**Product**
A short indoor patch cable with two singlemode fibres and a duplex LC plug at each end.

**Who needs it and why**
- Technicians in data halls join optical modules, switches and patch panels in the same or a neighbouring rack.
- They fit the cable once, leave it for years, then swap it from the aisle with the rack running.

**Volume**
- 200,000 cables a year.

**Must fit: LC duplex port, IEC 61754-20**
- Openings 4.69 mm square, 6.25 mm apart; each takes the first 12.1 mm of a plug.
- Plug frame 4.42 to 4.52 mm square, with a nose bore of 3.1 mm.
- Ferrule 1.249 mm across. Unmated, its tip stands 10.3 to 10.5 mm ahead of the latch's catch face.
- Latch ears 4.3 mm wide, catching 8.6 mm behind the plug's front.
- Ferrule force 5 to 6 N from 0.2 to 0.8 mm of push-back.

**Size**
- 0.5 to 0.7 m from tip to tip.
- Each end at most 13 mm wide, so that the next port stays usable, and 12 mm high.
- Plug and strain relief stand out at most 65 mm from the port, for the cabinet door.

**Optical**
- 9/125 µm fibre; each transmitter must meet a receiver.
- Loss at most 0.4 dB per connection; return loss at least 45 dB.
- 500 matings.

**Handling**
- Clicks in; one thumb releases both fibres together with at most 15 N, without tools.
- A straight pull of 44 N on either fibre's leg does no harm and does not load the glass.
- A sideways pull must not bend the cord tighter than a 30 mm radius at the plug.

**Environment**
- Indoors, -10 to +60 °C.
- Plastics to UL 94 V-0; cord jacket halogen-free.

**Design reasoning**

**What the port leaves me**

The standard fixes the first 12.1 mm of each plug, so my freedom lies inside the frame and behind the port. The cable carries no power. Its loads are a spring that pushes for years, a thumb, and 44 N on a cord whose glass must feel none of it.

The hardest line in the brief is the ferrule force: 5 to 6 N between 0.2 and 0.8 mm of travel. A fixed ferrule can't do that, so it floats on a spring. The force may change by 1 N over 0.6 mm, so the rate must stay below 1.67 N/mm. A stainless spring of 0.35 mm wire, 2.5 mm outside, with nine active coils gives 70,000 × 0.35⁴ / (8 × 2.15³ × 9) = 1.47 N/mm. Seven coils would give 1.89 and fail. Free length is 9.15 mm and fitted length 5.9, so it seats with 4.8 N and gives 5.1 N at 0.2 mm and 5.95 N at 0.8.

**Two plugs or one block**

I could mould both plugs of an end as one duplex body. One bad polish would then scrap both fibres, and a crossed pair couldn't be put right. I choose four single plugs and two clips that hold them 6.25 mm apart. The clip has 0.04 mm of play round each plug's neck. Over its 3.15 mm length that lets a nose swing about 0.25 mm, so the ports set the final pitch.

**Floating the ferrule**

I buy the zirconia ferrule pressed into a flanged brass holder, with a PTFE lead-in tube. The holder's cone rests on a seat in the housing, which puts the tip 1.8 mm ahead of the nose and 10.4 mm ahead of the catch. Mating pushes it back 0.5 mm. Clicking in takes about 0.2 mm more, and I allow 1.1 mm before the holder's tail meets the rear body. The spring is then 4.8 mm long, clear of its solid 3.85 mm.

The flange is square, in a 2.62 mm square bore, so the ferrule can't spin. Off its seat it floats 0.11 mm each way. The plug has the same play in the port, (4.69 - 4.47) / 2, so a side pull lands on the port's wall and not on the ferrule.

**A latch that bends far enough**

The latch grows from the top of the frame near the nose and curves up rearward to 14.2 mm. The port's roof presses it down on the way in, and it springs up at full depth. Under the ears there is 1.36 mm of room above the frame. I estimate that they drop about 1.2 mm when the tip is pressed; real ports must confirm that this frees them.

The housing is V-0 polycarbonate. The latch is 1.0 mm thick and 3.3 mm wide at its root. I estimate 2.5 N at the tip for the full stroke: 2.5 × 12 / (3.3 × 1.0² / 6) = 55 MPa, against a yield of about 60. At 1.2 mm thick the same stroke would pass yield. A rounded relief sunk into the frame keeps a sharp notch from the root.

**Room for a thumb**

Only 2.1 mm of each latch shows behind the port, too little to press, and there are two of them. So the clip carries a lever 10 mm wide that reaches forward over both tips. Fully pressed it stays about 12.6 mm behind the nose, clear of the port's 12.1.

The lever moves about 2.5 mm at its tip. Rooted directly in the clip's roof, an arm 8 mm long and 0.5 thick would strain 1.5 × 0.5 × 2.5 / 8² = 2.9%. I spring it from a small bow behind the roof, which roughly halves that. In polycarbonate 1.0 mm thick it would still yield, so the clip is flame-retardant nylon with a 0.5 mm lever. The thumb bends two latches and the lever itself, about 8 N by estimate.

**Keeping the pull off the glass**

The holder is wider than its seat, so everything loads from behind, and a rear body closes the housing. Glue would need curing time; I use two lances in the housing's side walls that snap into notches. Each is 3.9 mm long and 1.05 thick at its root, and lifts 0.36 mm once: 1.5 × 1.05 × 0.36 / 3.9² = 3.7% strain, near polycarbonate's limit of about 4%. The lance is thicker ahead of its root, which adds strain, so it must be thinned there. A closed hoop behind them, 1.7 mm long, steadies the stem against side pull.

The cord's aramid yarn is crimped by a soft brass sleeve. Crimped onto a plastic post it would loosen as the plastic creeps, so the post is brass, moulded into a rear body of glass-filled PBT. At 44 N:
- the post's thinnest ring, 2.1 mm outside and 1.4 inside, carries 44 / 1.92 = 23 MPa;
- its key groove bears on the plastic with 44 / 1.06 = 42 MPa;
- the lances bear on the notches with 44 / (2 × 1.6 × 0.36) = 38 MPa;
- the ears' rear faces see about 44 / (2 × 1.0 × 1.15) = 19 MPa.

The ears sit above the latch's root, so a pull pushes them up against the port's roof and not out. The roof has to hold them there: left free, 44 N at 1.1 mm above the root's middle would bend the root with 44 × 1.1 / 0.55 = 88 MPa.

The buffered fibre runs loose through the post and slides back with the ferrule. At full travel the lead-in tube stays 0.3 mm short of the jacket.

**Leaving the plug gently**

The cord is a bought twin of 9/125 µm fibre with 2.0 mm legs and a halogen-free jacket. Adhesive-lined shrink tube joins jacket to sleeve and runs 21.5 mm past the boot. The boot is a soft V-0 elastomer, since the plain grade has no flame rating; at 5.6 mm across it leaves 0.65 mm between neighbours. It tapers to 3.9 mm and has flex slots. At each end a white and a yellow tube tell the two positions apart. Laid flat, each fibre runs from position A at one end to B at the other.

**Making 800,000 plugs**

At this number, moulds pay for every plastic piece that I don't buy. The housing parts down its middle, so latch, ears and lance slots all open sideways; core pins from both ends form the bores, and the spring bore and socket widen toward the rear. The rear body is moulded round the post. Post and sleeve are cold-formed from wire, which wastes less brass than turning. The boot strips off its core over a lip with sloped flanks. The clip draws along the plugs' axis, so its hooks have one constant section.

**Order of assembly**

1. Split the cord and thread on boots, shrink tubes and sleeves.
2. Drop ferrule unit and spring into the housing and snap in the rear body.
3. Pot the fibre with epoxy and cure it.
4. Crimp the yarn, shrink the tube, push the boot home.
5. Cleave, polish, inspect and measure.
6. Snap the clips down over the plug pairs and check polarity.

**Check against the brief**

- Port sizes: met on nominal sizes, with a 4.47 mm frame and the tip at 10.4 mm. The tolerances must still be worked out against ±0.05 and ±0.1 mm.
- Ferrule force: met on nominal sizes, at 5.1 to 5.95 N. The margin is under 0.1 N and wire 1% too thick or slight relaxation would use it up, so each spring batch is tested; before release the spring also needs more coils and a longer free length, for a lower rate at the same force, and sorting by force.
- Length: met, about 0.6 m against 0.5 to 0.7.
- Width and height: met, 12.4 and 10.0 mm against 13 and 12.
- Stand-out: met, 57.7 mm of 65 to the end of the shrink tube.
- Polarity: met, A to B on both fibres.
- Loss: to be tested on every cable. Fibre play in two 0.126 mm bores can offset the cores by 1 µm, 4.34 × (1 / 4.6)² = 0.2 dB of the 0.4.
- Return loss: to be tested on every cable.
- 500 matings: to be tested. The latch works close to yield, so its root must be worked out for repeated bending at 60 °C, and thinned if it fails.
- Thumb release: about 8 N against 15, and the ears' drop and click, all to be tested.
- 44 N pull: to be tested. The latch's root depends on the port's roof, and the crimp's grip is not yet known; the roof's height over the ears and the root's stress must be worked out.
- 30 mm bend at the plug: to be tested.
- -10 to +60 °C: to be tested.
- V-0: to be tested on housing, rear body, clip and boot, since their V-0 resins are rated only down to a given thickness and the boot's wall thins to 0.6 mm; missed by the shrink tube, which has no such rating. Before release the tube must be bought in a V-0 grade, adhesive included, rated at its own wall thickness; the model still has it without a V-0 rating. Whether a lined tube this thin is sold to V-0 must still be checked; V-0 grades of tube and boot can also be stiffer, so the 30 mm bend has to be tested with them. The lead-in tube's and the cord's ratings must be shown too.
- Halogen-free jacket: met by the cord's specification.

Other weak spots stay open. The housing's wall is only 0.69 mm thick beside the nose bore, where the port fixes both faces, and 0.5 mm under the relief at the latch's root; how it fills must be worked out. The clip's outer legs strain about 5% as they snap on; if the V-0 nylon can't bear that, the hooks must be shallower. A potted plug can't be reopened.

design.py (build123d, millimetres) builds the pieces and their assembly, and ends with product, the parts list, where each made piece names the folder of its shop programs. Its other words: bodies: what moves as one, the first standing still; joins: how the copies of a body hold; joints: a tree, each at 0 in the pose drawn; flexible: thin and springy; stops: copies that meet at the end of a range; followers: pushed along until they touch; springs: their two ends; cables: drawn only; order: each copy with the way it comes from, and how far; show: about six seconds of the product at work; set: formed after fitting; limbs: a latch, tab or flap that bends as part of its piece; yearly: how many are made in a year; spec: the ratings, loads, sizes and flows of such a product; tools: tool points with their payload.

FILE: design.py
"""Singlemode duplex LC patch cable. Each plug piece lies along +Y, from its own front face rearward."""
from math import cos, radians, sin, tan

from build123d import *


# LC duplex plug, IEC 61754-20; lengths from the nose. Its port takes the first 12.1
PITCH = 6.25
FRAME, FRAME_R = 4.47, 0.4
NOSE_BORE, NOSE_DEPTH = 3.1, 3.3
FERRULE_D, FERRULE_OUT = 1.249, 1.8
CATCH_Y, EAR_W = 8.6, 4.3
MATED = 0.5
DRAFT = 0.5

# Flanged ferrule, bought as one unit: ferrule and lead-in tube come pressed into the holder
FERRULE_L, FERRULE_BORE, SEAT_BORE = 7.0, 0.126, 1.239
FERRULE_TIP = 0.9  # polished to a dome of about R15, drawn flat
HOLDER_Y, HOLDER_W, HOLDER_D, HOLDER_NOSE, FLANGE_L = 3.6, 2.3, 2.8, 2.0, 1.5  # off its seat, it floats by the plug's play in the port
TAIL_D, BUFFER_BORE = 1.7, 1.0
SEAT_DEPTH = FERRULE_L - FERRULE_OUT - HOLDER_Y
LEAD_D, LEAD_L, LEAD_BORE, LEAD_DEPTH = 1.3, 21.0, 1.27, 2.0
TRAVEL = 1.1  # 0.5 to mate, 0.2 more while the ears pass the catch, and 0.4 to spare

# Spring: 1.47 N/mm; 4.8 N seated, and 5.1 to 5.9 N from 0.2 to 0.8 of travel
WIRE, SPRING_D, COILS, SPRING_FREE, SPRING_L = 0.35, 2.5, 9, 9.15, 5.9
SPRING_Y = HOLDER_Y + FLANGE_L
HOLDER_L = FLANGE_L + SPRING_L - TRAVEL
BODY_Y = SPRING_Y + SPRING_L

# Plug housing
HOUSING_L, REAR_Y, REAR_W, REAR_H = 17.3, 12.5, 5.7, 4.9  # it is wider behind the port
THROAT_D, BORE_W, BORE_R = 2.1, 2.62, 0.8  # the square bore keys the holder's flange
SOCKET_W, SOCKET_H, SOCKET_R = 3.5, 2.8, 0.85
OVERTRAVEL = 0.1  # the rear body goes in so much further to snap
SOCKET_Y = BODY_Y - OVERTRAVEL
LANCE_Y, LANCE_H, LANCE_IN, LANCE_SLOT, HOOP_L = 11.7, 1.6, 0.37, 0.35, 1.7
LANCE_L = HOUSING_L - HOOP_L - LANCE_Y
KEY_W, KEY_Y, EAR_Y, LATCH_W, LATCH_END = 3.3, 0.3, 6.2, 2.3, 14.2
ROOT_Y, ROOT_R, RELIEF_L = 1.9, 0.25, 1.6  # the root's radius is sunk into the frame
LATCH_T = 1.0
ROOT_Z, EAR_Z, TIP_Z = 2.55, 3.6, 5.35  # the latch's underside: a curve that lies flat when it is pressed
EAR_T, TIP_T, TIP_L = 1.15, 0.65, 1.4

# Rear body
BODY_BORE, STEM_PLAY = 1.45, 0.03
STEM_L = HOUSING_L + OVERTRAVEL - BODY_Y
NECK_W, NECK_H, NECK_R, NECK_L, COLLAR_H, COLLAR_L = 3.9, 3.4, 0.1, 3.2, 3.7, 1.7
SPIGOT_D, SPIGOT_L, RIDGE_D, LIP_L = 3.8, 2.8, 4.4, 1.0
COLLAR_Y = BODY_Y + STEM_L + NECK_L
BOOT_Y = COLLAR_Y + COLLAR_L

# Crimp post and sleeve
POST_D, POST_L, POST_BORE, SHANK_D, SHANK_L = 2.8, 4.0, 1.4, 2.4, 4.4
KEY_AT, KEY_L, KEY_D = 1.8, 0.8, 2.1  # a groove keys the shank in the plastic against pull, a knurl before it against twist
GROOVES, GROOVE_L, GROOVE_D = (0.8, 2.4), 0.8, 2.5
POST_Y = BOOT_Y + SPIGOT_L
SLEEVE_WALL, SLEEVE_L, SLEEVE_NECK_L, SLEEVE_BORE = 0.35, 7.5, 2.8, 2.1

# Boot and shrink tube
BOOT_D, BOOT_TIP_D, BOOT_L, BOOT_TAPER_L = 5.6, 3.9, 26.0, 12.5
BOOT_BORE, BOOT_EXIT, BOOT_ROOM_L = 3.65, 2.7, 12.0
SLOT_Y, SLOT_PITCH, SLOT_W, SLOT_WEB, SLOT_ROWS = 14.2, 2.2, 0.5, 2.0, 3
TUBE_D, TUBE_OUT, TUBE_TURN, TUBE_DROOP = 2.6, 21.5, 6, 25
TUBE_Y = POST_Y + SLEEVE_L - SLEEVE_NECK_L
JACKET_Y = TUBE_Y + 0.5  # the jacket ends inside the sleeve's neck

# Duplex clip
CLIP_W, CLIP_TOP, CLIP_LOW, CLIP_R = 12.4, 2.55, -2.8, 0.5
HOOK, SPLIT_W, BAY_PLAY, END_PLAY = 0.37, 0.75, 0.02, 0.05
CLIP_Y, CLIP_L = HOUSING_L + OVERTRAVEL, NECK_L - END_PLAY
LEVER_W, LEVER_L, LEVER_RISE, BEAD_D = 10.0, 8.0, 19, 1.0
LEVER_T = 0.5
BOW_R, BOW_OUT = 0.8, 0.7  # the lever springs from a bow behind the roof, 1 taller than a plain root, to bear the full stroke
BOW = Vector(CLIP_L + BOW_OUT, CLIP_TOP - 0.2 + BOW_R)  # its centre in the clip, as (y, z)
LEVER_SWING, LATCH_SWING = 17, 11.4  # until the latches lie on the housings; the ears drop 1.2 or more

# Twin cord and its two ends
CORD_D, BUFFER_D, FIBRE_D = 2.0, 0.9, 0.125
END_X = 80
# Its way on the floor: x, y, heading, height, and half the distance between the legs
CORD = [(-83, 108, 94, 1.2, 1.2), (-84, 167, 88, 1, 1), (-63, 221, 51, 1, 1), (-6, 245, 3, 1, 1), (42, 235, -27, 1, 1),
        (78, 198, -66, 1, 1), (87, 143, -94, 1, 1), (82, 101, -95, 1.3, 1.3)]
AXIS_Z = -CLIP_LOW


def across(y):
    """The plane across the plug at y; its normal points rearward."""
    return Plane((0, y, 0), x_dir=(1, 0, 0), z_dir=(0, 1, 0))


def turned(points, mode=Mode.ADD):
    """Revolve an outline of (diameter, y) about the plug's axis, in the part being built."""
    with BuildSketch() as outline:
        Polygon(*[(d / 2, y) for d, y in points], align=None)
    revolve(outline.sketch, Axis.Y, mode=mode)


def socket(play=0.0):
    """The outline of the housing's socket at its floor."""
    return RectangleRounded(SOCKET_W - play, SOCKET_H - play, SOCKET_R - play / 2)


def on_both_sides(points, height, mode):
    """Extrude an outline of (x, y) and its mirror image about the plug's mid-height, in the part being built."""
    with BuildSketch() as outline:
        Polygon(*points, align=None)
        mirror(about=Plane.YZ)
    extrude(outline.sketch, amount=height / 2, both=True, mode=mode)


def make_housing():
    half, throat_y = FRAME / 2, HOLDER_Y + (THROAT_D - HOLDER_NOSE) / 2
    with BuildPart() as housing:
        # Latch: a wide key at the root, two ears that catch in the port, and a narrow arm
        with BuildSketch(Plane.YZ) as side:
            with BuildLine():
                Polyline((KEY_Y, half), (KEY_Y, ROOT_Z + LATCH_T - 0.1), (ROOT_Y, ROOT_Z + LATCH_T))
                ThreePointArc((ROOT_Y, ROOT_Z + LATCH_T), (CATCH_Y, EAR_Z + EAR_T), (LATCH_END - TIP_L, TIP_Z + TIP_T))
                Polyline((LATCH_END - TIP_L, TIP_Z + TIP_T), (LATCH_END, TIP_Z + TIP_T), (LATCH_END, TIP_Z))
                ThreePointArc((LATCH_END, TIP_Z), (CATCH_Y, EAR_Z), (ROOT_Y, ROOT_Z))
                Polyline((ROOT_Y, ROOT_Z), (ROOT_Y, half), (KEY_Y, half))
            make_face()
            fillet(side.vertices().group_by(Axis.X)[-1], 0.2)
            fillet(side.vertices().group_by(Axis.X)[0].sort_by(Axis.Y)[-1], 0.6)
        extrude(amount=EAR_W / 2, both=True)
        with BuildSketch():
            for width, start, end in ((KEY_W, 0, EAR_Y), (EAR_W, EAR_Y, CATCH_Y), (LATCH_W, CATCH_Y, HOUSING_L)):
                with Locations((0, (start + end) / 2)):
                    Rectangle(width, end - start)
        extrude(amount=2 * FRAME, mode=Mode.INTERSECT)
        # Frame
        with BuildSketch(across(0)):
            RectangleRounded(FRAME, FRAME, FRAME_R)
        extrude(amount=HOUSING_L)
        chamfer(housing.faces().sort_by(Axis.Y)[0].edges(), 0.2)
        with BuildSketch(Plane.YZ):
            with BuildLine():
                ThreePointArc((ROOT_Y, ROOT_Z), (ROOT_Y - ROOT_R, ROOT_Z - ROOT_R), (ROOT_Y, ROOT_Z - 2 * ROOT_R))
                Polyline((ROOT_Y, ROOT_Z - 2 * ROOT_R), (ROOT_Y + RELIEF_L, half), (ROOT_Y, ROOT_Z))
            make_face()
        extrude(amount=half, both=True, mode=Mode.SUBTRACT)
        with BuildSketch(across(REAR_Y)):
            RectangleRounded(REAR_W, REAR_H, FRAME_R)
        extrude(amount=HOUSING_L - REAR_Y)
        # Spring bore and socket, then nose bore and conical seat
        with BuildSketch(across(throat_y)):
            RectangleRounded(BORE_W, BORE_W, BORE_R)
        extrude(amount=SOCKET_Y - throat_y, taper=-DRAFT, mode=Mode.SUBTRACT)
        with BuildSketch(across(SOCKET_Y)):
            socket()
        extrude(amount=HOUSING_L - SOCKET_Y, taper=-DRAFT, mode=Mode.SUBTRACT)
        turned([(THROAT_D, throat_y), (THROAT_D + 1.2, throat_y), (THROAT_D + 1.2, throat_y + 0.6)])
        turned([(0, 0), (NOSE_BORE, 0), (NOSE_BORE, NOSE_DEPTH), (THROAT_D, NOSE_DEPTH), (THROAT_D, throat_y), (0, throat_y)], Mode.SUBTRACT)
        # A lance in each side wall leans in and locks the rear body; the hoop behind it stays closed
        inner, bend = SOCKET_W / 2, LANCE_Y + LANCE_L
        on_both_sides([(inner, LANCE_Y), (inner - LANCE_IN, LANCE_Y), (inner + 0.05, bend), (half, bend)], LANCE_H, Mode.ADD)
        with BuildSketch(Plane.YZ) as slot:
            with Locations((bend, 0)):
                Rectangle(bend - SOCKET_Y, LANCE_H + 2 * LANCE_SLOT, align=(Align.MAX, Align.CENTER))
                Rectangle(LANCE_L, LANCE_H, align=(Align.MAX, Align.CENTER), mode=Mode.SUBTRACT)
            fillet(slot.vertices().group_by(Axis.X)[-1], 0.15)
        extrude(amount=REAR_W / 2, both=True, mode=Mode.SUBTRACT)
    return housing.part


def make_ferrule():
    with BuildPart() as ferrule:
        turned([(FERRULE_BORE, 0), (FERRULE_TIP, 0), (FERRULE_D, 0.3), (FERRULE_D, FERRULE_L), (0.7, FERRULE_L), (FERRULE_BORE, FERRULE_L - 0.5)])
    return ferrule.part


def make_holder():
    with BuildPart() as holder:
        with BuildSketch(across(0)):
            Rectangle(HOLDER_W, HOLDER_W)
        extrude(amount=HOLDER_L)
        turned([(SEAT_BORE, 0), (HOLDER_NOSE, 0), (HOLDER_D, (HOLDER_D - HOLDER_NOSE) / 2), (HOLDER_D, FLANGE_L), (TAIL_D, FLANGE_L),
                (TAIL_D, HOLDER_L), (LEAD_BORE + 0.1, HOLDER_L), (LEAD_BORE, HOLDER_L - 0.2), (LEAD_BORE, HOLDER_L - LEAD_DEPTH),
                (BUFFER_BORE, HOLDER_L - LEAD_DEPTH), (BUFFER_BORE, SEAT_DEPTH), (SEAT_BORE, SEAT_DEPTH)], Mode.INTERSECT)
    return holder.part


def make_lead_in():
    """Keeps the epoxy off the spring, and guides the buffered fibre into the holder."""
    with BuildPart() as lead_in:
        with BuildSketch(across(0)):
            Circle(LEAD_D / 2)
            Circle(BUFFER_BORE / 2, mode=Mode.SUBTRACT)
        extrude(amount=LEAD_L)
    return lead_in.part


def make_spring():
    """The room that the coils take as fitted."""
    with BuildPart() as spring:
        with BuildSketch():
            Circle(SPRING_D / 2)
            Circle(SPRING_D / 2 - WIRE, mode=Mode.SUBTRACT)
        extrude(amount=SPRING_L)
    return spring.part


def groove(y, length, d, root):
    """Outline points of a square groove in the diameter d."""
    return [(d, y), (root, y), (root, y + length), (d, y + length)]


SHANK = [(SHANK_D, 0), *groove(KEY_AT, KEY_L, SHANK_D, KEY_D), (SHANK_D, SHANK_L)]


def make_post():
    end = SHANK_L + POST_L
    with BuildPart() as post:
        turned([(POST_BORE, 0), *SHANK, (POST_D, SHANK_L), *[p for y in GROOVES for p in groove(SHANK_L + y, GROOVE_L, POST_D, GROOVE_D)],
                (POST_D, end - 0.2), (POST_D - 0.4, end), (POST_BORE, end)])
    return post.part


# The ridge that holds the boot; both its flanks slope, so that the boot strips off its core pin
RIDGE = [(SPIGOT_D, 0), (SPIGOT_D, LIP_L), (RIDGE_D, LIP_L + 0.3), (RIDGE_D, LIP_L + 0.8), (SPIGOT_D, SPIGOT_L)]


def make_rear_body():
    spigot, end, catch = BOOT_Y - BODY_Y, POST_Y - BODY_Y, LANCE_Y - BODY_Y
    with BuildPart() as body:
        # The stem fills the socket, with the same taper, and has a notch for each lance
        with BuildSketch(across(0)):
            socket(STEM_PLAY)
        extrude(amount=STEM_L, taper=-DRAFT)
        chamfer(body.faces().sort_by(Axis.Y)[0].edges(), 0.12)
        floor = SOCKET_W / 2 - LANCE_IN - STEM_PLAY
        on_both_sides([(floor, catch), (FRAME / 2, catch), (SOCKET_W / 2 + 0.05, catch + LANCE_L + 0.2)], LANCE_H + 0.2, Mode.SUBTRACT)
        with BuildSketch(across(STEM_L)):
            RectangleRounded(NECK_W, NECK_H, NECK_R)
        extrude(amount=NECK_L)
        with BuildSketch(across(STEM_L + NECK_L)):
            RectangleRounded(FRAME, COLLAR_H, FRAME_R)
        extrude(amount=COLLAR_L)
        turned([(0, spigot), *[(d, spigot + y) for d, y in RIDGE], (0, end)])
        # Fibre passage, and the room of the post that the body is moulded over
        turned([(0, 0), (BODY_BORE, 0), (BODY_BORE, end - SHANK_L), *[(d, y + end - SHANK_L) for d, y in SHANK], (0, end)], Mode.SUBTRACT)
    return body.part


def make_sleeve():
    """As crimped: two beads lock the cord's aramid yarn in the post's grooves."""
    # The layer of yarn between sleeve and post isn't drawn
    beads = [p for y in GROOVES for p in ((POST_D, y), (GROOVE_D, y + 0.25), (GROOVE_D, y + GROOVE_L - 0.25), (POST_D, y + GROOVE_L))]
    inside = [(POST_D, 0), *beads, (POST_D, POST_L + 0.2), (SLEEVE_BORE, SLEEVE_L - SLEEVE_NECK_L), (SLEEVE_BORE, SLEEVE_L)]
    with BuildPart() as sleeve:
        turned(inside + [(d + 2 * SLEEVE_WALL, y) for d, y in inside[::-1]])
    return sleeve.part


def make_tube():
    """Shrunk on the sleeve's neck and on the jacket; behind the boot it curves toward +X with the cord."""
    neck, wall, straight = SLEEVE_BORE + 2 * SLEEVE_WALL, (TUBE_D - CORD_D) / 2, BOOT_Y + BOOT_L - TUBE_Y
    inside = [(neck, 0), (neck, SLEEVE_NECK_L), (CORD_D, SLEEVE_NECK_L + 1.5), (CORD_D, straight)]
    with BuildPart() as tube:
        turned(inside + [(d + 2 * wall, y) for d, y in inside[::-1]])
        revolve(tube.faces().sort_by(Axis.Y)[-1], Axis((TUBE_OUT / radians(TUBE_TURN), straight, 0), (0, 0, -1)), TUBE_TURN)
    return tube.part


BOOT_INSIDE = [*RIDGE, (BOOT_BORE, BOOT_ROOM_L), (BOOT_EXIT + 0.2, BOOT_ROOM_L + 1.5), (BOOT_EXIT, BOOT_L)]


def make_boot():
    with BuildPart() as boot:
        turned(BOOT_INSIDE + [(BOOT_TIP_D, BOOT_L), (BOOT_D, BOOT_L - BOOT_TAPER_L), (BOOT_D, 0)])
        fillet(boot.faces().sort_by(Axis.Y)[-1].outer_wire().edges(), 0.3)
        # Flex slots, each pair a quarter turn from the last
        for row in range(SLOT_ROWS):
            with BuildSketch(across(SLOT_Y + row * SLOT_PITCH)):
                with PolarLocations((SLOT_WEB + BOOT_D) / 2, 2, start_angle=90 * (row + 1)):
                    Rectangle(BOOT_D, BOOT_D)
            extrude(amount=SLOT_W / 2, both=True, mode=Mode.SUBTRACT)
    return boot.part


def on_bow(angle):
    """A point (y, z) of the lever's middle line: -90 is the bow's foot, 0 its rear."""
    return BOW + Vector(BOW_R, 0).rotate(Axis.Z, angle)


LEVER_FOOT = Vector(CLIP_L, on_bow(-90).Y)
LEVER_ROOT = on_bow(-35)  # where the bow stands clear of the clip
LEVER_TIP = on_bow(90 - LEVER_RISE) + Vector(-LEVER_L, 0).rotate(Axis.Z, -LEVER_RISE)
BEAD = LEVER_TIP + Vector(0, (BEAD_D - LEVER_T) / 2).rotate(Axis.Z, -LEVER_RISE)


def make_clip():
    half, high = NECK_W / 2 + BAY_PLAY, NECK_H / 2 + BAY_PLAY
    hook = [(half, high), (half, -high), (half - HOOK, -high), (half - HOOK, -high - 0.2), (half, CLIP_LOW)]
    with BuildPart() as clip:
        with BuildSketch(Plane.XZ.offset(-CLIP_L)):
            with Locations((0, CLIP_LOW)):
                RectangleRounded(CLIP_W, CLIP_TOP - CLIP_LOW, CLIP_R, align=(Align.CENTER, Align.MIN))
        extrude(amount=CLIP_L, taper=DRAFT)
        # Two bays, open below, with a hook on each side under the plug's neck; the middle wall is split so that its hooks spring too
        with BuildSketch(Plane.XZ):
            with GridLocations(PITCH, 0, 2, 1):
                Polygon(*[(-x, z) for x, z in hook], *hook[::-1], align=None)
            with Locations((0, CLIP_LOW)):
                SlotOverall(2 * (high - CLIP_LOW), SPLIT_W, rotation=90)
        extrude(amount=-CLIP_L, mode=Mode.SUBTRACT)
        # Thumb lever over both latches, with a bead along its tip; pressed right down, it stays behind the port
        with BuildSketch(Plane.YZ):
            with BuildLine():
                Line(LEVER_FOOT - Vector(LEVER_T, 0), on_bow(-90))
                ThreePointArc(on_bow(-90), on_bow(0), on_bow(90 - LEVER_RISE))
                Line(on_bow(90 - LEVER_RISE), LEVER_TIP)
                offset(amount=LEVER_T / 2, side=Side.BOTH)
            make_face()
            with Locations(BEAD):
                Circle(BEAD_D / 2)
        extrude(amount=LEVER_W / 2, both=True)
        fillet(clip.edges().filter_by(Axis.X).sort_by_distance((0, CLIP_L, LEVER_FOOT.Y - LEVER_T / 2))[0], 0.3)
    return clip.part


PLUG_X = [end + side * PITCH / 2 for end in (-END_X, END_X) for side in (-1, 1)]


def on_plugs(y):
    return [Pos(x, y, AXIS_Z) for x in PLUG_X]


if __name__ == "__main__":
    housing, ferrule, holder, spring, rear_body = make_housing(), make_ferrule(), make_holder(), make_spring(), make_rear_body()
    lead_in, post, sleeve, tube, boot, clip = make_lead_in(), make_post(), make_sleeve(), make_tube(), make_boot(), make_clip()
    assembly = Compound(children=[
        *[place * housing for place in on_plugs(0)],  # Plug housing
        *[place * ferrule for place in on_plugs(-FERRULE_OUT)],  # Ferrule
        *[place * holder for place in on_plugs(HOLDER_Y)],  # Ferrule holder
        *[place * lead_in for place in on_plugs(HOLDER_Y + HOLDER_L - LEAD_DEPTH)],  # Lead-in tube
        *[place * Rot(-90, 0, 0) * spring for place in on_plugs(SPRING_Y)],  # Spring
        *[place * rear_body for place in on_plugs(BODY_Y)],  # Rear body
        *[place * post for place in on_plugs(POST_Y - SHANK_L)],  # Crimp post
        *[place * sleeve for place in on_plugs(POST_Y)],  # Crimp sleeve
        *[place * Rot(0, TUBE_DROOP, 0) * tube for place in on_plugs(TUBE_Y)[::2]],  # White shrink tube
        *[place * Rot(0, 180 - TUBE_DROOP, 0) * tube for place in on_plugs(TUBE_Y)[1::2]],  # Yellow shrink tube
        *[place * boot for place in on_plugs(BOOT_Y)],  # Boot
        *[Pos(x, CLIP_Y, AXIS_Z) * clip for x in (-END_X, END_X)],  # Duplex clip
    ])


def lead_out(n, way):
    """The cord's way from the post of plug n to the end of its shrink tube; way -1 runs it inward."""
    x, inward, turn, droop = PLUG_X[n - 1], 1 if n % 2 else -1, radians(TUBE_TURN), radians(TUBE_DROOP)
    radius, aside = TUBE_OUT / turn, Vector(inward * cos(droop), 0, -sin(droop))
    boot_end = Vector(x, BOOT_Y + BOOT_L, AXIS_Z)
    rear = Vector(0, 1, 0)
    points = [(Vector(x, JACKET_Y, AXIS_Z), rear), (boot_end, rear),
              (boot_end + rear * radius * sin(turn) + aside * radius * (1 - cos(turn)), rear * cos(turn) + aside * sin(turn))]
    return [["frame", list(at), list(heading * way)] for at, heading in points[::way]]


def leg(side, first, last):
    """One leg of the cord, outside (1) or inside (-1) the bow: it joins position A of one end to B of the other."""
    run = [["frame", [x - side * gap * sin(radians(a)), y + side * gap * cos(radians(a)), z], [cos(radians(a)), sin(radians(a)), 0]]
           for x, y, a, z, gap in CORD]
    return {"d": CORD_D, "finish": YELLOW, "through": lead_out(first, 1) + run + lead_out(last, -1)}


HOUSING_RESIN = "PC V0"
CLIP_RESIN = "PA6 V0"
FERRULE_UNIT = "LC flanged zirconia ferrule 1.249, bore 0.126, UPC, with PTFE lead-in tube"
BLUE, WHITE, YELLOW = "#2586d8 plastic", "#ececee plastic", "#e6c93f plastic"
PLUGS = range(1, 5)
TUBES = ["White shrink tube-1", "Yellow shrink tube-1", "White shrink tube-2", "Yellow shrink tube-2"]
REAR, FRONT = [0, 1, 0], [0, -1, 0]

def plug_steps(n):
    # The rear body is moulded round the post, not slid onto it
    return [{"group": f"rear body {n}", "steps": [{"put": [f"Crimp post-{n}"]}, {"put": [f"Rear body-{n}"], "from": FRONT, "travel": 10}]},
            {"group": f"plug {n}", "steps": [
                {"put": [f"Plug housing-{n}"]},
                {"put": [f"Ferrule holder-{n}", f"Ferrule-{n}", f"Lead-in tube-{n}"], "from": REAR, "travel": 20},
                {"put": [f"Spring-{n}"], "from": REAR, "travel": 12},
                {"put": [f"@rear body {n}"], "from": REAR, "travel": 8},
                # Sleeve, tube and boot are threaded on the cord beforehand, and the fibre is potted before the crimp;
                # the sleeve goes on uncrimped, the tube straight and unshrunk
                {"put": [f"Crimp sleeve-{n}"], "from": REAR, "travel": 8},
                {"put": [TUBES[n - 1]], "from": REAR, "travel": 6},
                {"put": [f"Boot-{n}"], "from": REAR, "travel": 50}]}]


product = {
    "name": "Singlemode duplex LC patch cable",
    "yearly": 200000,
    "pieces": {
        "Plug housing": {"folder": "housing", "material": HOUSING_RESIN, "finish": BLUE},
        "Ferrule": {"bought": FERRULE_UNIT, "material": "zirconia", "finish": "white ceramic", "grams": 0.05},
        "Ferrule holder": {"bought": FERRULE_UNIT, "material": "brass C360", "finish": "nickel", "grams": 0.1},
        "Lead-in tube": {"bought": FERRULE_UNIT, "material": "PTFE", "finish": WHITE, "grams": 0.01},
        "Spring": {"folder": "spring", "material": "stainless steel 304", "finish": "stainless steel"},
        "Rear body": {"folder": "rear_body", "material": "PBT-GF30 V0", "finish": BLUE},
        "Crimp post": {"folder": "post", "material": "brass C260", "finish": "brass"},
        "Crimp sleeve": {"folder": "sleeve", "material": "brass C260", "finish": "brass", "set": True},
        "White shrink tube": {"bought": "thin adhesive-lined heat-shrink tube 3.2/1.6 x 40, wall 0.3, white", "material": "polyolefin", "finish": WHITE, "flexible": True, "grams": 0.1},
        "Yellow shrink tube": {"bought": "thin adhesive-lined heat-shrink tube 3.2/1.6 x 40, wall 0.3, yellow", "material": "polyolefin", "finish": YELLOW, "flexible": True, "grams": 0.1},
        "Boot": {"folder": "boot", "material": "TPE V0", "finish": WHITE},
        "Duplex clip": {"folder": "clip", "material": CLIP_RESIN, "finish": BLUE},
    },
    "bodies": {"frame": [], **{f"ferrule {n}": [f"Ferrule holder-{n}", f"Ferrule-{n}", f"Lead-in tube-{n}"] for n in PLUGS}},
    "joins": [join for n in PLUGS for join in (
        [f"Ferrule-{n}", f"Ferrule holder-{n}", "press"],
        [f"Lead-in tube-{n}", f"Ferrule holder-{n}", "press"],
        [f"Rear body-{n}", f"Crimp post-{n}", "overmould"],
        [f"Rear body-{n}", f"Plug housing-{n}", "snap"],
        [f"Crimp sleeve-{n}", f"Crimp post-{n}", "crimp"],
        [TUBES[n - 1], f"Crimp sleeve-{n}", "glue"],
        [f"Boot-{n}", f"Rear body-{n}", "snap"],
        [f"Duplex clip-{(n + 1) // 2}", f"Rear body-{n}", "snap"])],
    "joints": [{"name": f"float {n}", "type": "slide", "on": "frame", "moves": f"ferrule {n}", "at": [x, HOLDER_Y, AXIS_Z], "axis": REAR,
                "range": [0, TRAVEL]} for n, x in enumerate(PLUG_X, 1)],
    "stops": [stop for n in PLUGS for stop in (
        {"joint": f"float {n}", "at": 0, "between": [f"Ferrule holder-{n}", f"Plug housing-{n}"]},
        {"joint": f"float {n}", "at": TRAVEL, "between": [f"Ferrule holder-{n}", f"Rear body-{n}"]},
        {"joint": f"latch {n}", "at": LATCH_SWING, "between": [f"latch {n}", f"Plug housing-{n}"]})],
    "springs": [{"copy": f"Spring-{n}", "from": [f"ferrule {n}", [x, SPRING_Y, AXIS_Z]], "to": ["frame", [x, BODY_Y, AXIS_Z]]}
                for n, x in enumerate(PLUG_X, 1)],
    "limbs": [*[{"name": f"latch {n}", "of": f"Plug housing-{n}", "box": [[-EAR_W, ROOT_Y, ROOT_Z - 0.05], [EAR_W, HOUSING_L, 2 * FRAME]],
                 "at": [x, ROOT_Y, AXIS_Z + ROOT_Z + LATCH_T / 2], "axis": [-1, 0, 0], "range": [0, LATCH_SWING]}
                for n, x in enumerate(PLUG_X, 1)],
              *[{"name": f"lever {n}", "of": f"Duplex clip-{n}", "box": [[-LEVER_W, -LEVER_L, LEVER_ROOT.Y], [LEVER_W, BOW.X + 2 * BOW_R, 2 * FRAME]],
                 "at": [x, CLIP_Y + LEVER_ROOT.X, AXIS_Z + LEVER_ROOT.Y], "axis": [1, 0, 0], "range": [0, LEVER_SWING]}
                for n, x in enumerate((-END_X, END_X), 1)]],
    # Going in, the port also presses each latch down by itself, without the lever
    "followers": [{"joint": f"latch {n}", "between": [f"latch {n}", f"lever {(n + 1) // 2}"], "toward": -1} for n in PLUGS],
    # The cord is bought: 2 x 2.0 zipcord of OS2 9/125 fibre, with tight buffer, aramid yarn and a halogen-free jacket
    "cables": [leg(1, 1, 4), leg(-1, 2, 3),
               # The buffered fibre, from the ferrule through the post into the jacket
               *[{"d": BUFFER_D, "finish": WHITE, "through": [[f"ferrule {n}", [x, HOLDER_Y + SEAT_DEPTH, AXIS_Z], REAR],
                                                              ["frame", [x, JACKET_Y, AXIS_Z], REAR]]} for n, x in enumerate(PLUG_X, 1)],
               # The bare glass, potted in the ferrule and polished flush with its tip
               *[{"d": FIBRE_D, "finish": "clear", "through": [[f"ferrule {n}", [x, y, AXIS_Z], REAR] for y in (-FERRULE_OUT, HOLDER_Y + SEAT_DEPTH)]}
                 for n, x in enumerate(PLUG_X, 1)]],
    "order": [*[step for n in PLUGS for step in plug_steps(n)],
              *[{"put": [f"@plug {n}"], "from": FRONT, "travel": 70} for n in PLUGS],
              {"put": ["Duplex clip-1", "Duplex clip-2"], "from": [0, 0, 1], "travel": 12}],
    "show": [{"move": {"lever 1": LEVER_SWING, "lever 2": LEVER_SWING}, "seconds": 1.2},
             {"move": {"lever 1": 0, "lever 2": 0}, "seconds": 0.8},
             {"move": {f"float {n}": MATED for n in PLUGS}, "seconds": 1},
             {"move": {"lever 1": LEVER_SWING, "lever 2": LEVER_SWING}, "seconds": 1.2},
             {"move": {f"float {n}": 0 for n in PLUGS}, "seconds": 1},
             {"move": {"lever 1": 0, "lever 2": 0}, "seconds": 0.8}],
    "spec": {"mates": [["Plug housing-1", "LC duplex plug"], ["Plug housing-3", "LC duplex plug"]],
             "swap": {"pull": REAR, "grip": "Duplex clip-1", "release": "lever 1", "tools": False},
             "work": [{"drive": "lever 1", "by": "finger", "out": "latch 1", "travel": LATCH_SWING}],
             "loads": [{"on": "Crimp sleeve-1", "newtons": 44, "way": REAR}],
             "watts": 0, "grams": 10},  # 7 g of plugs and clips, 3 g of cord
}
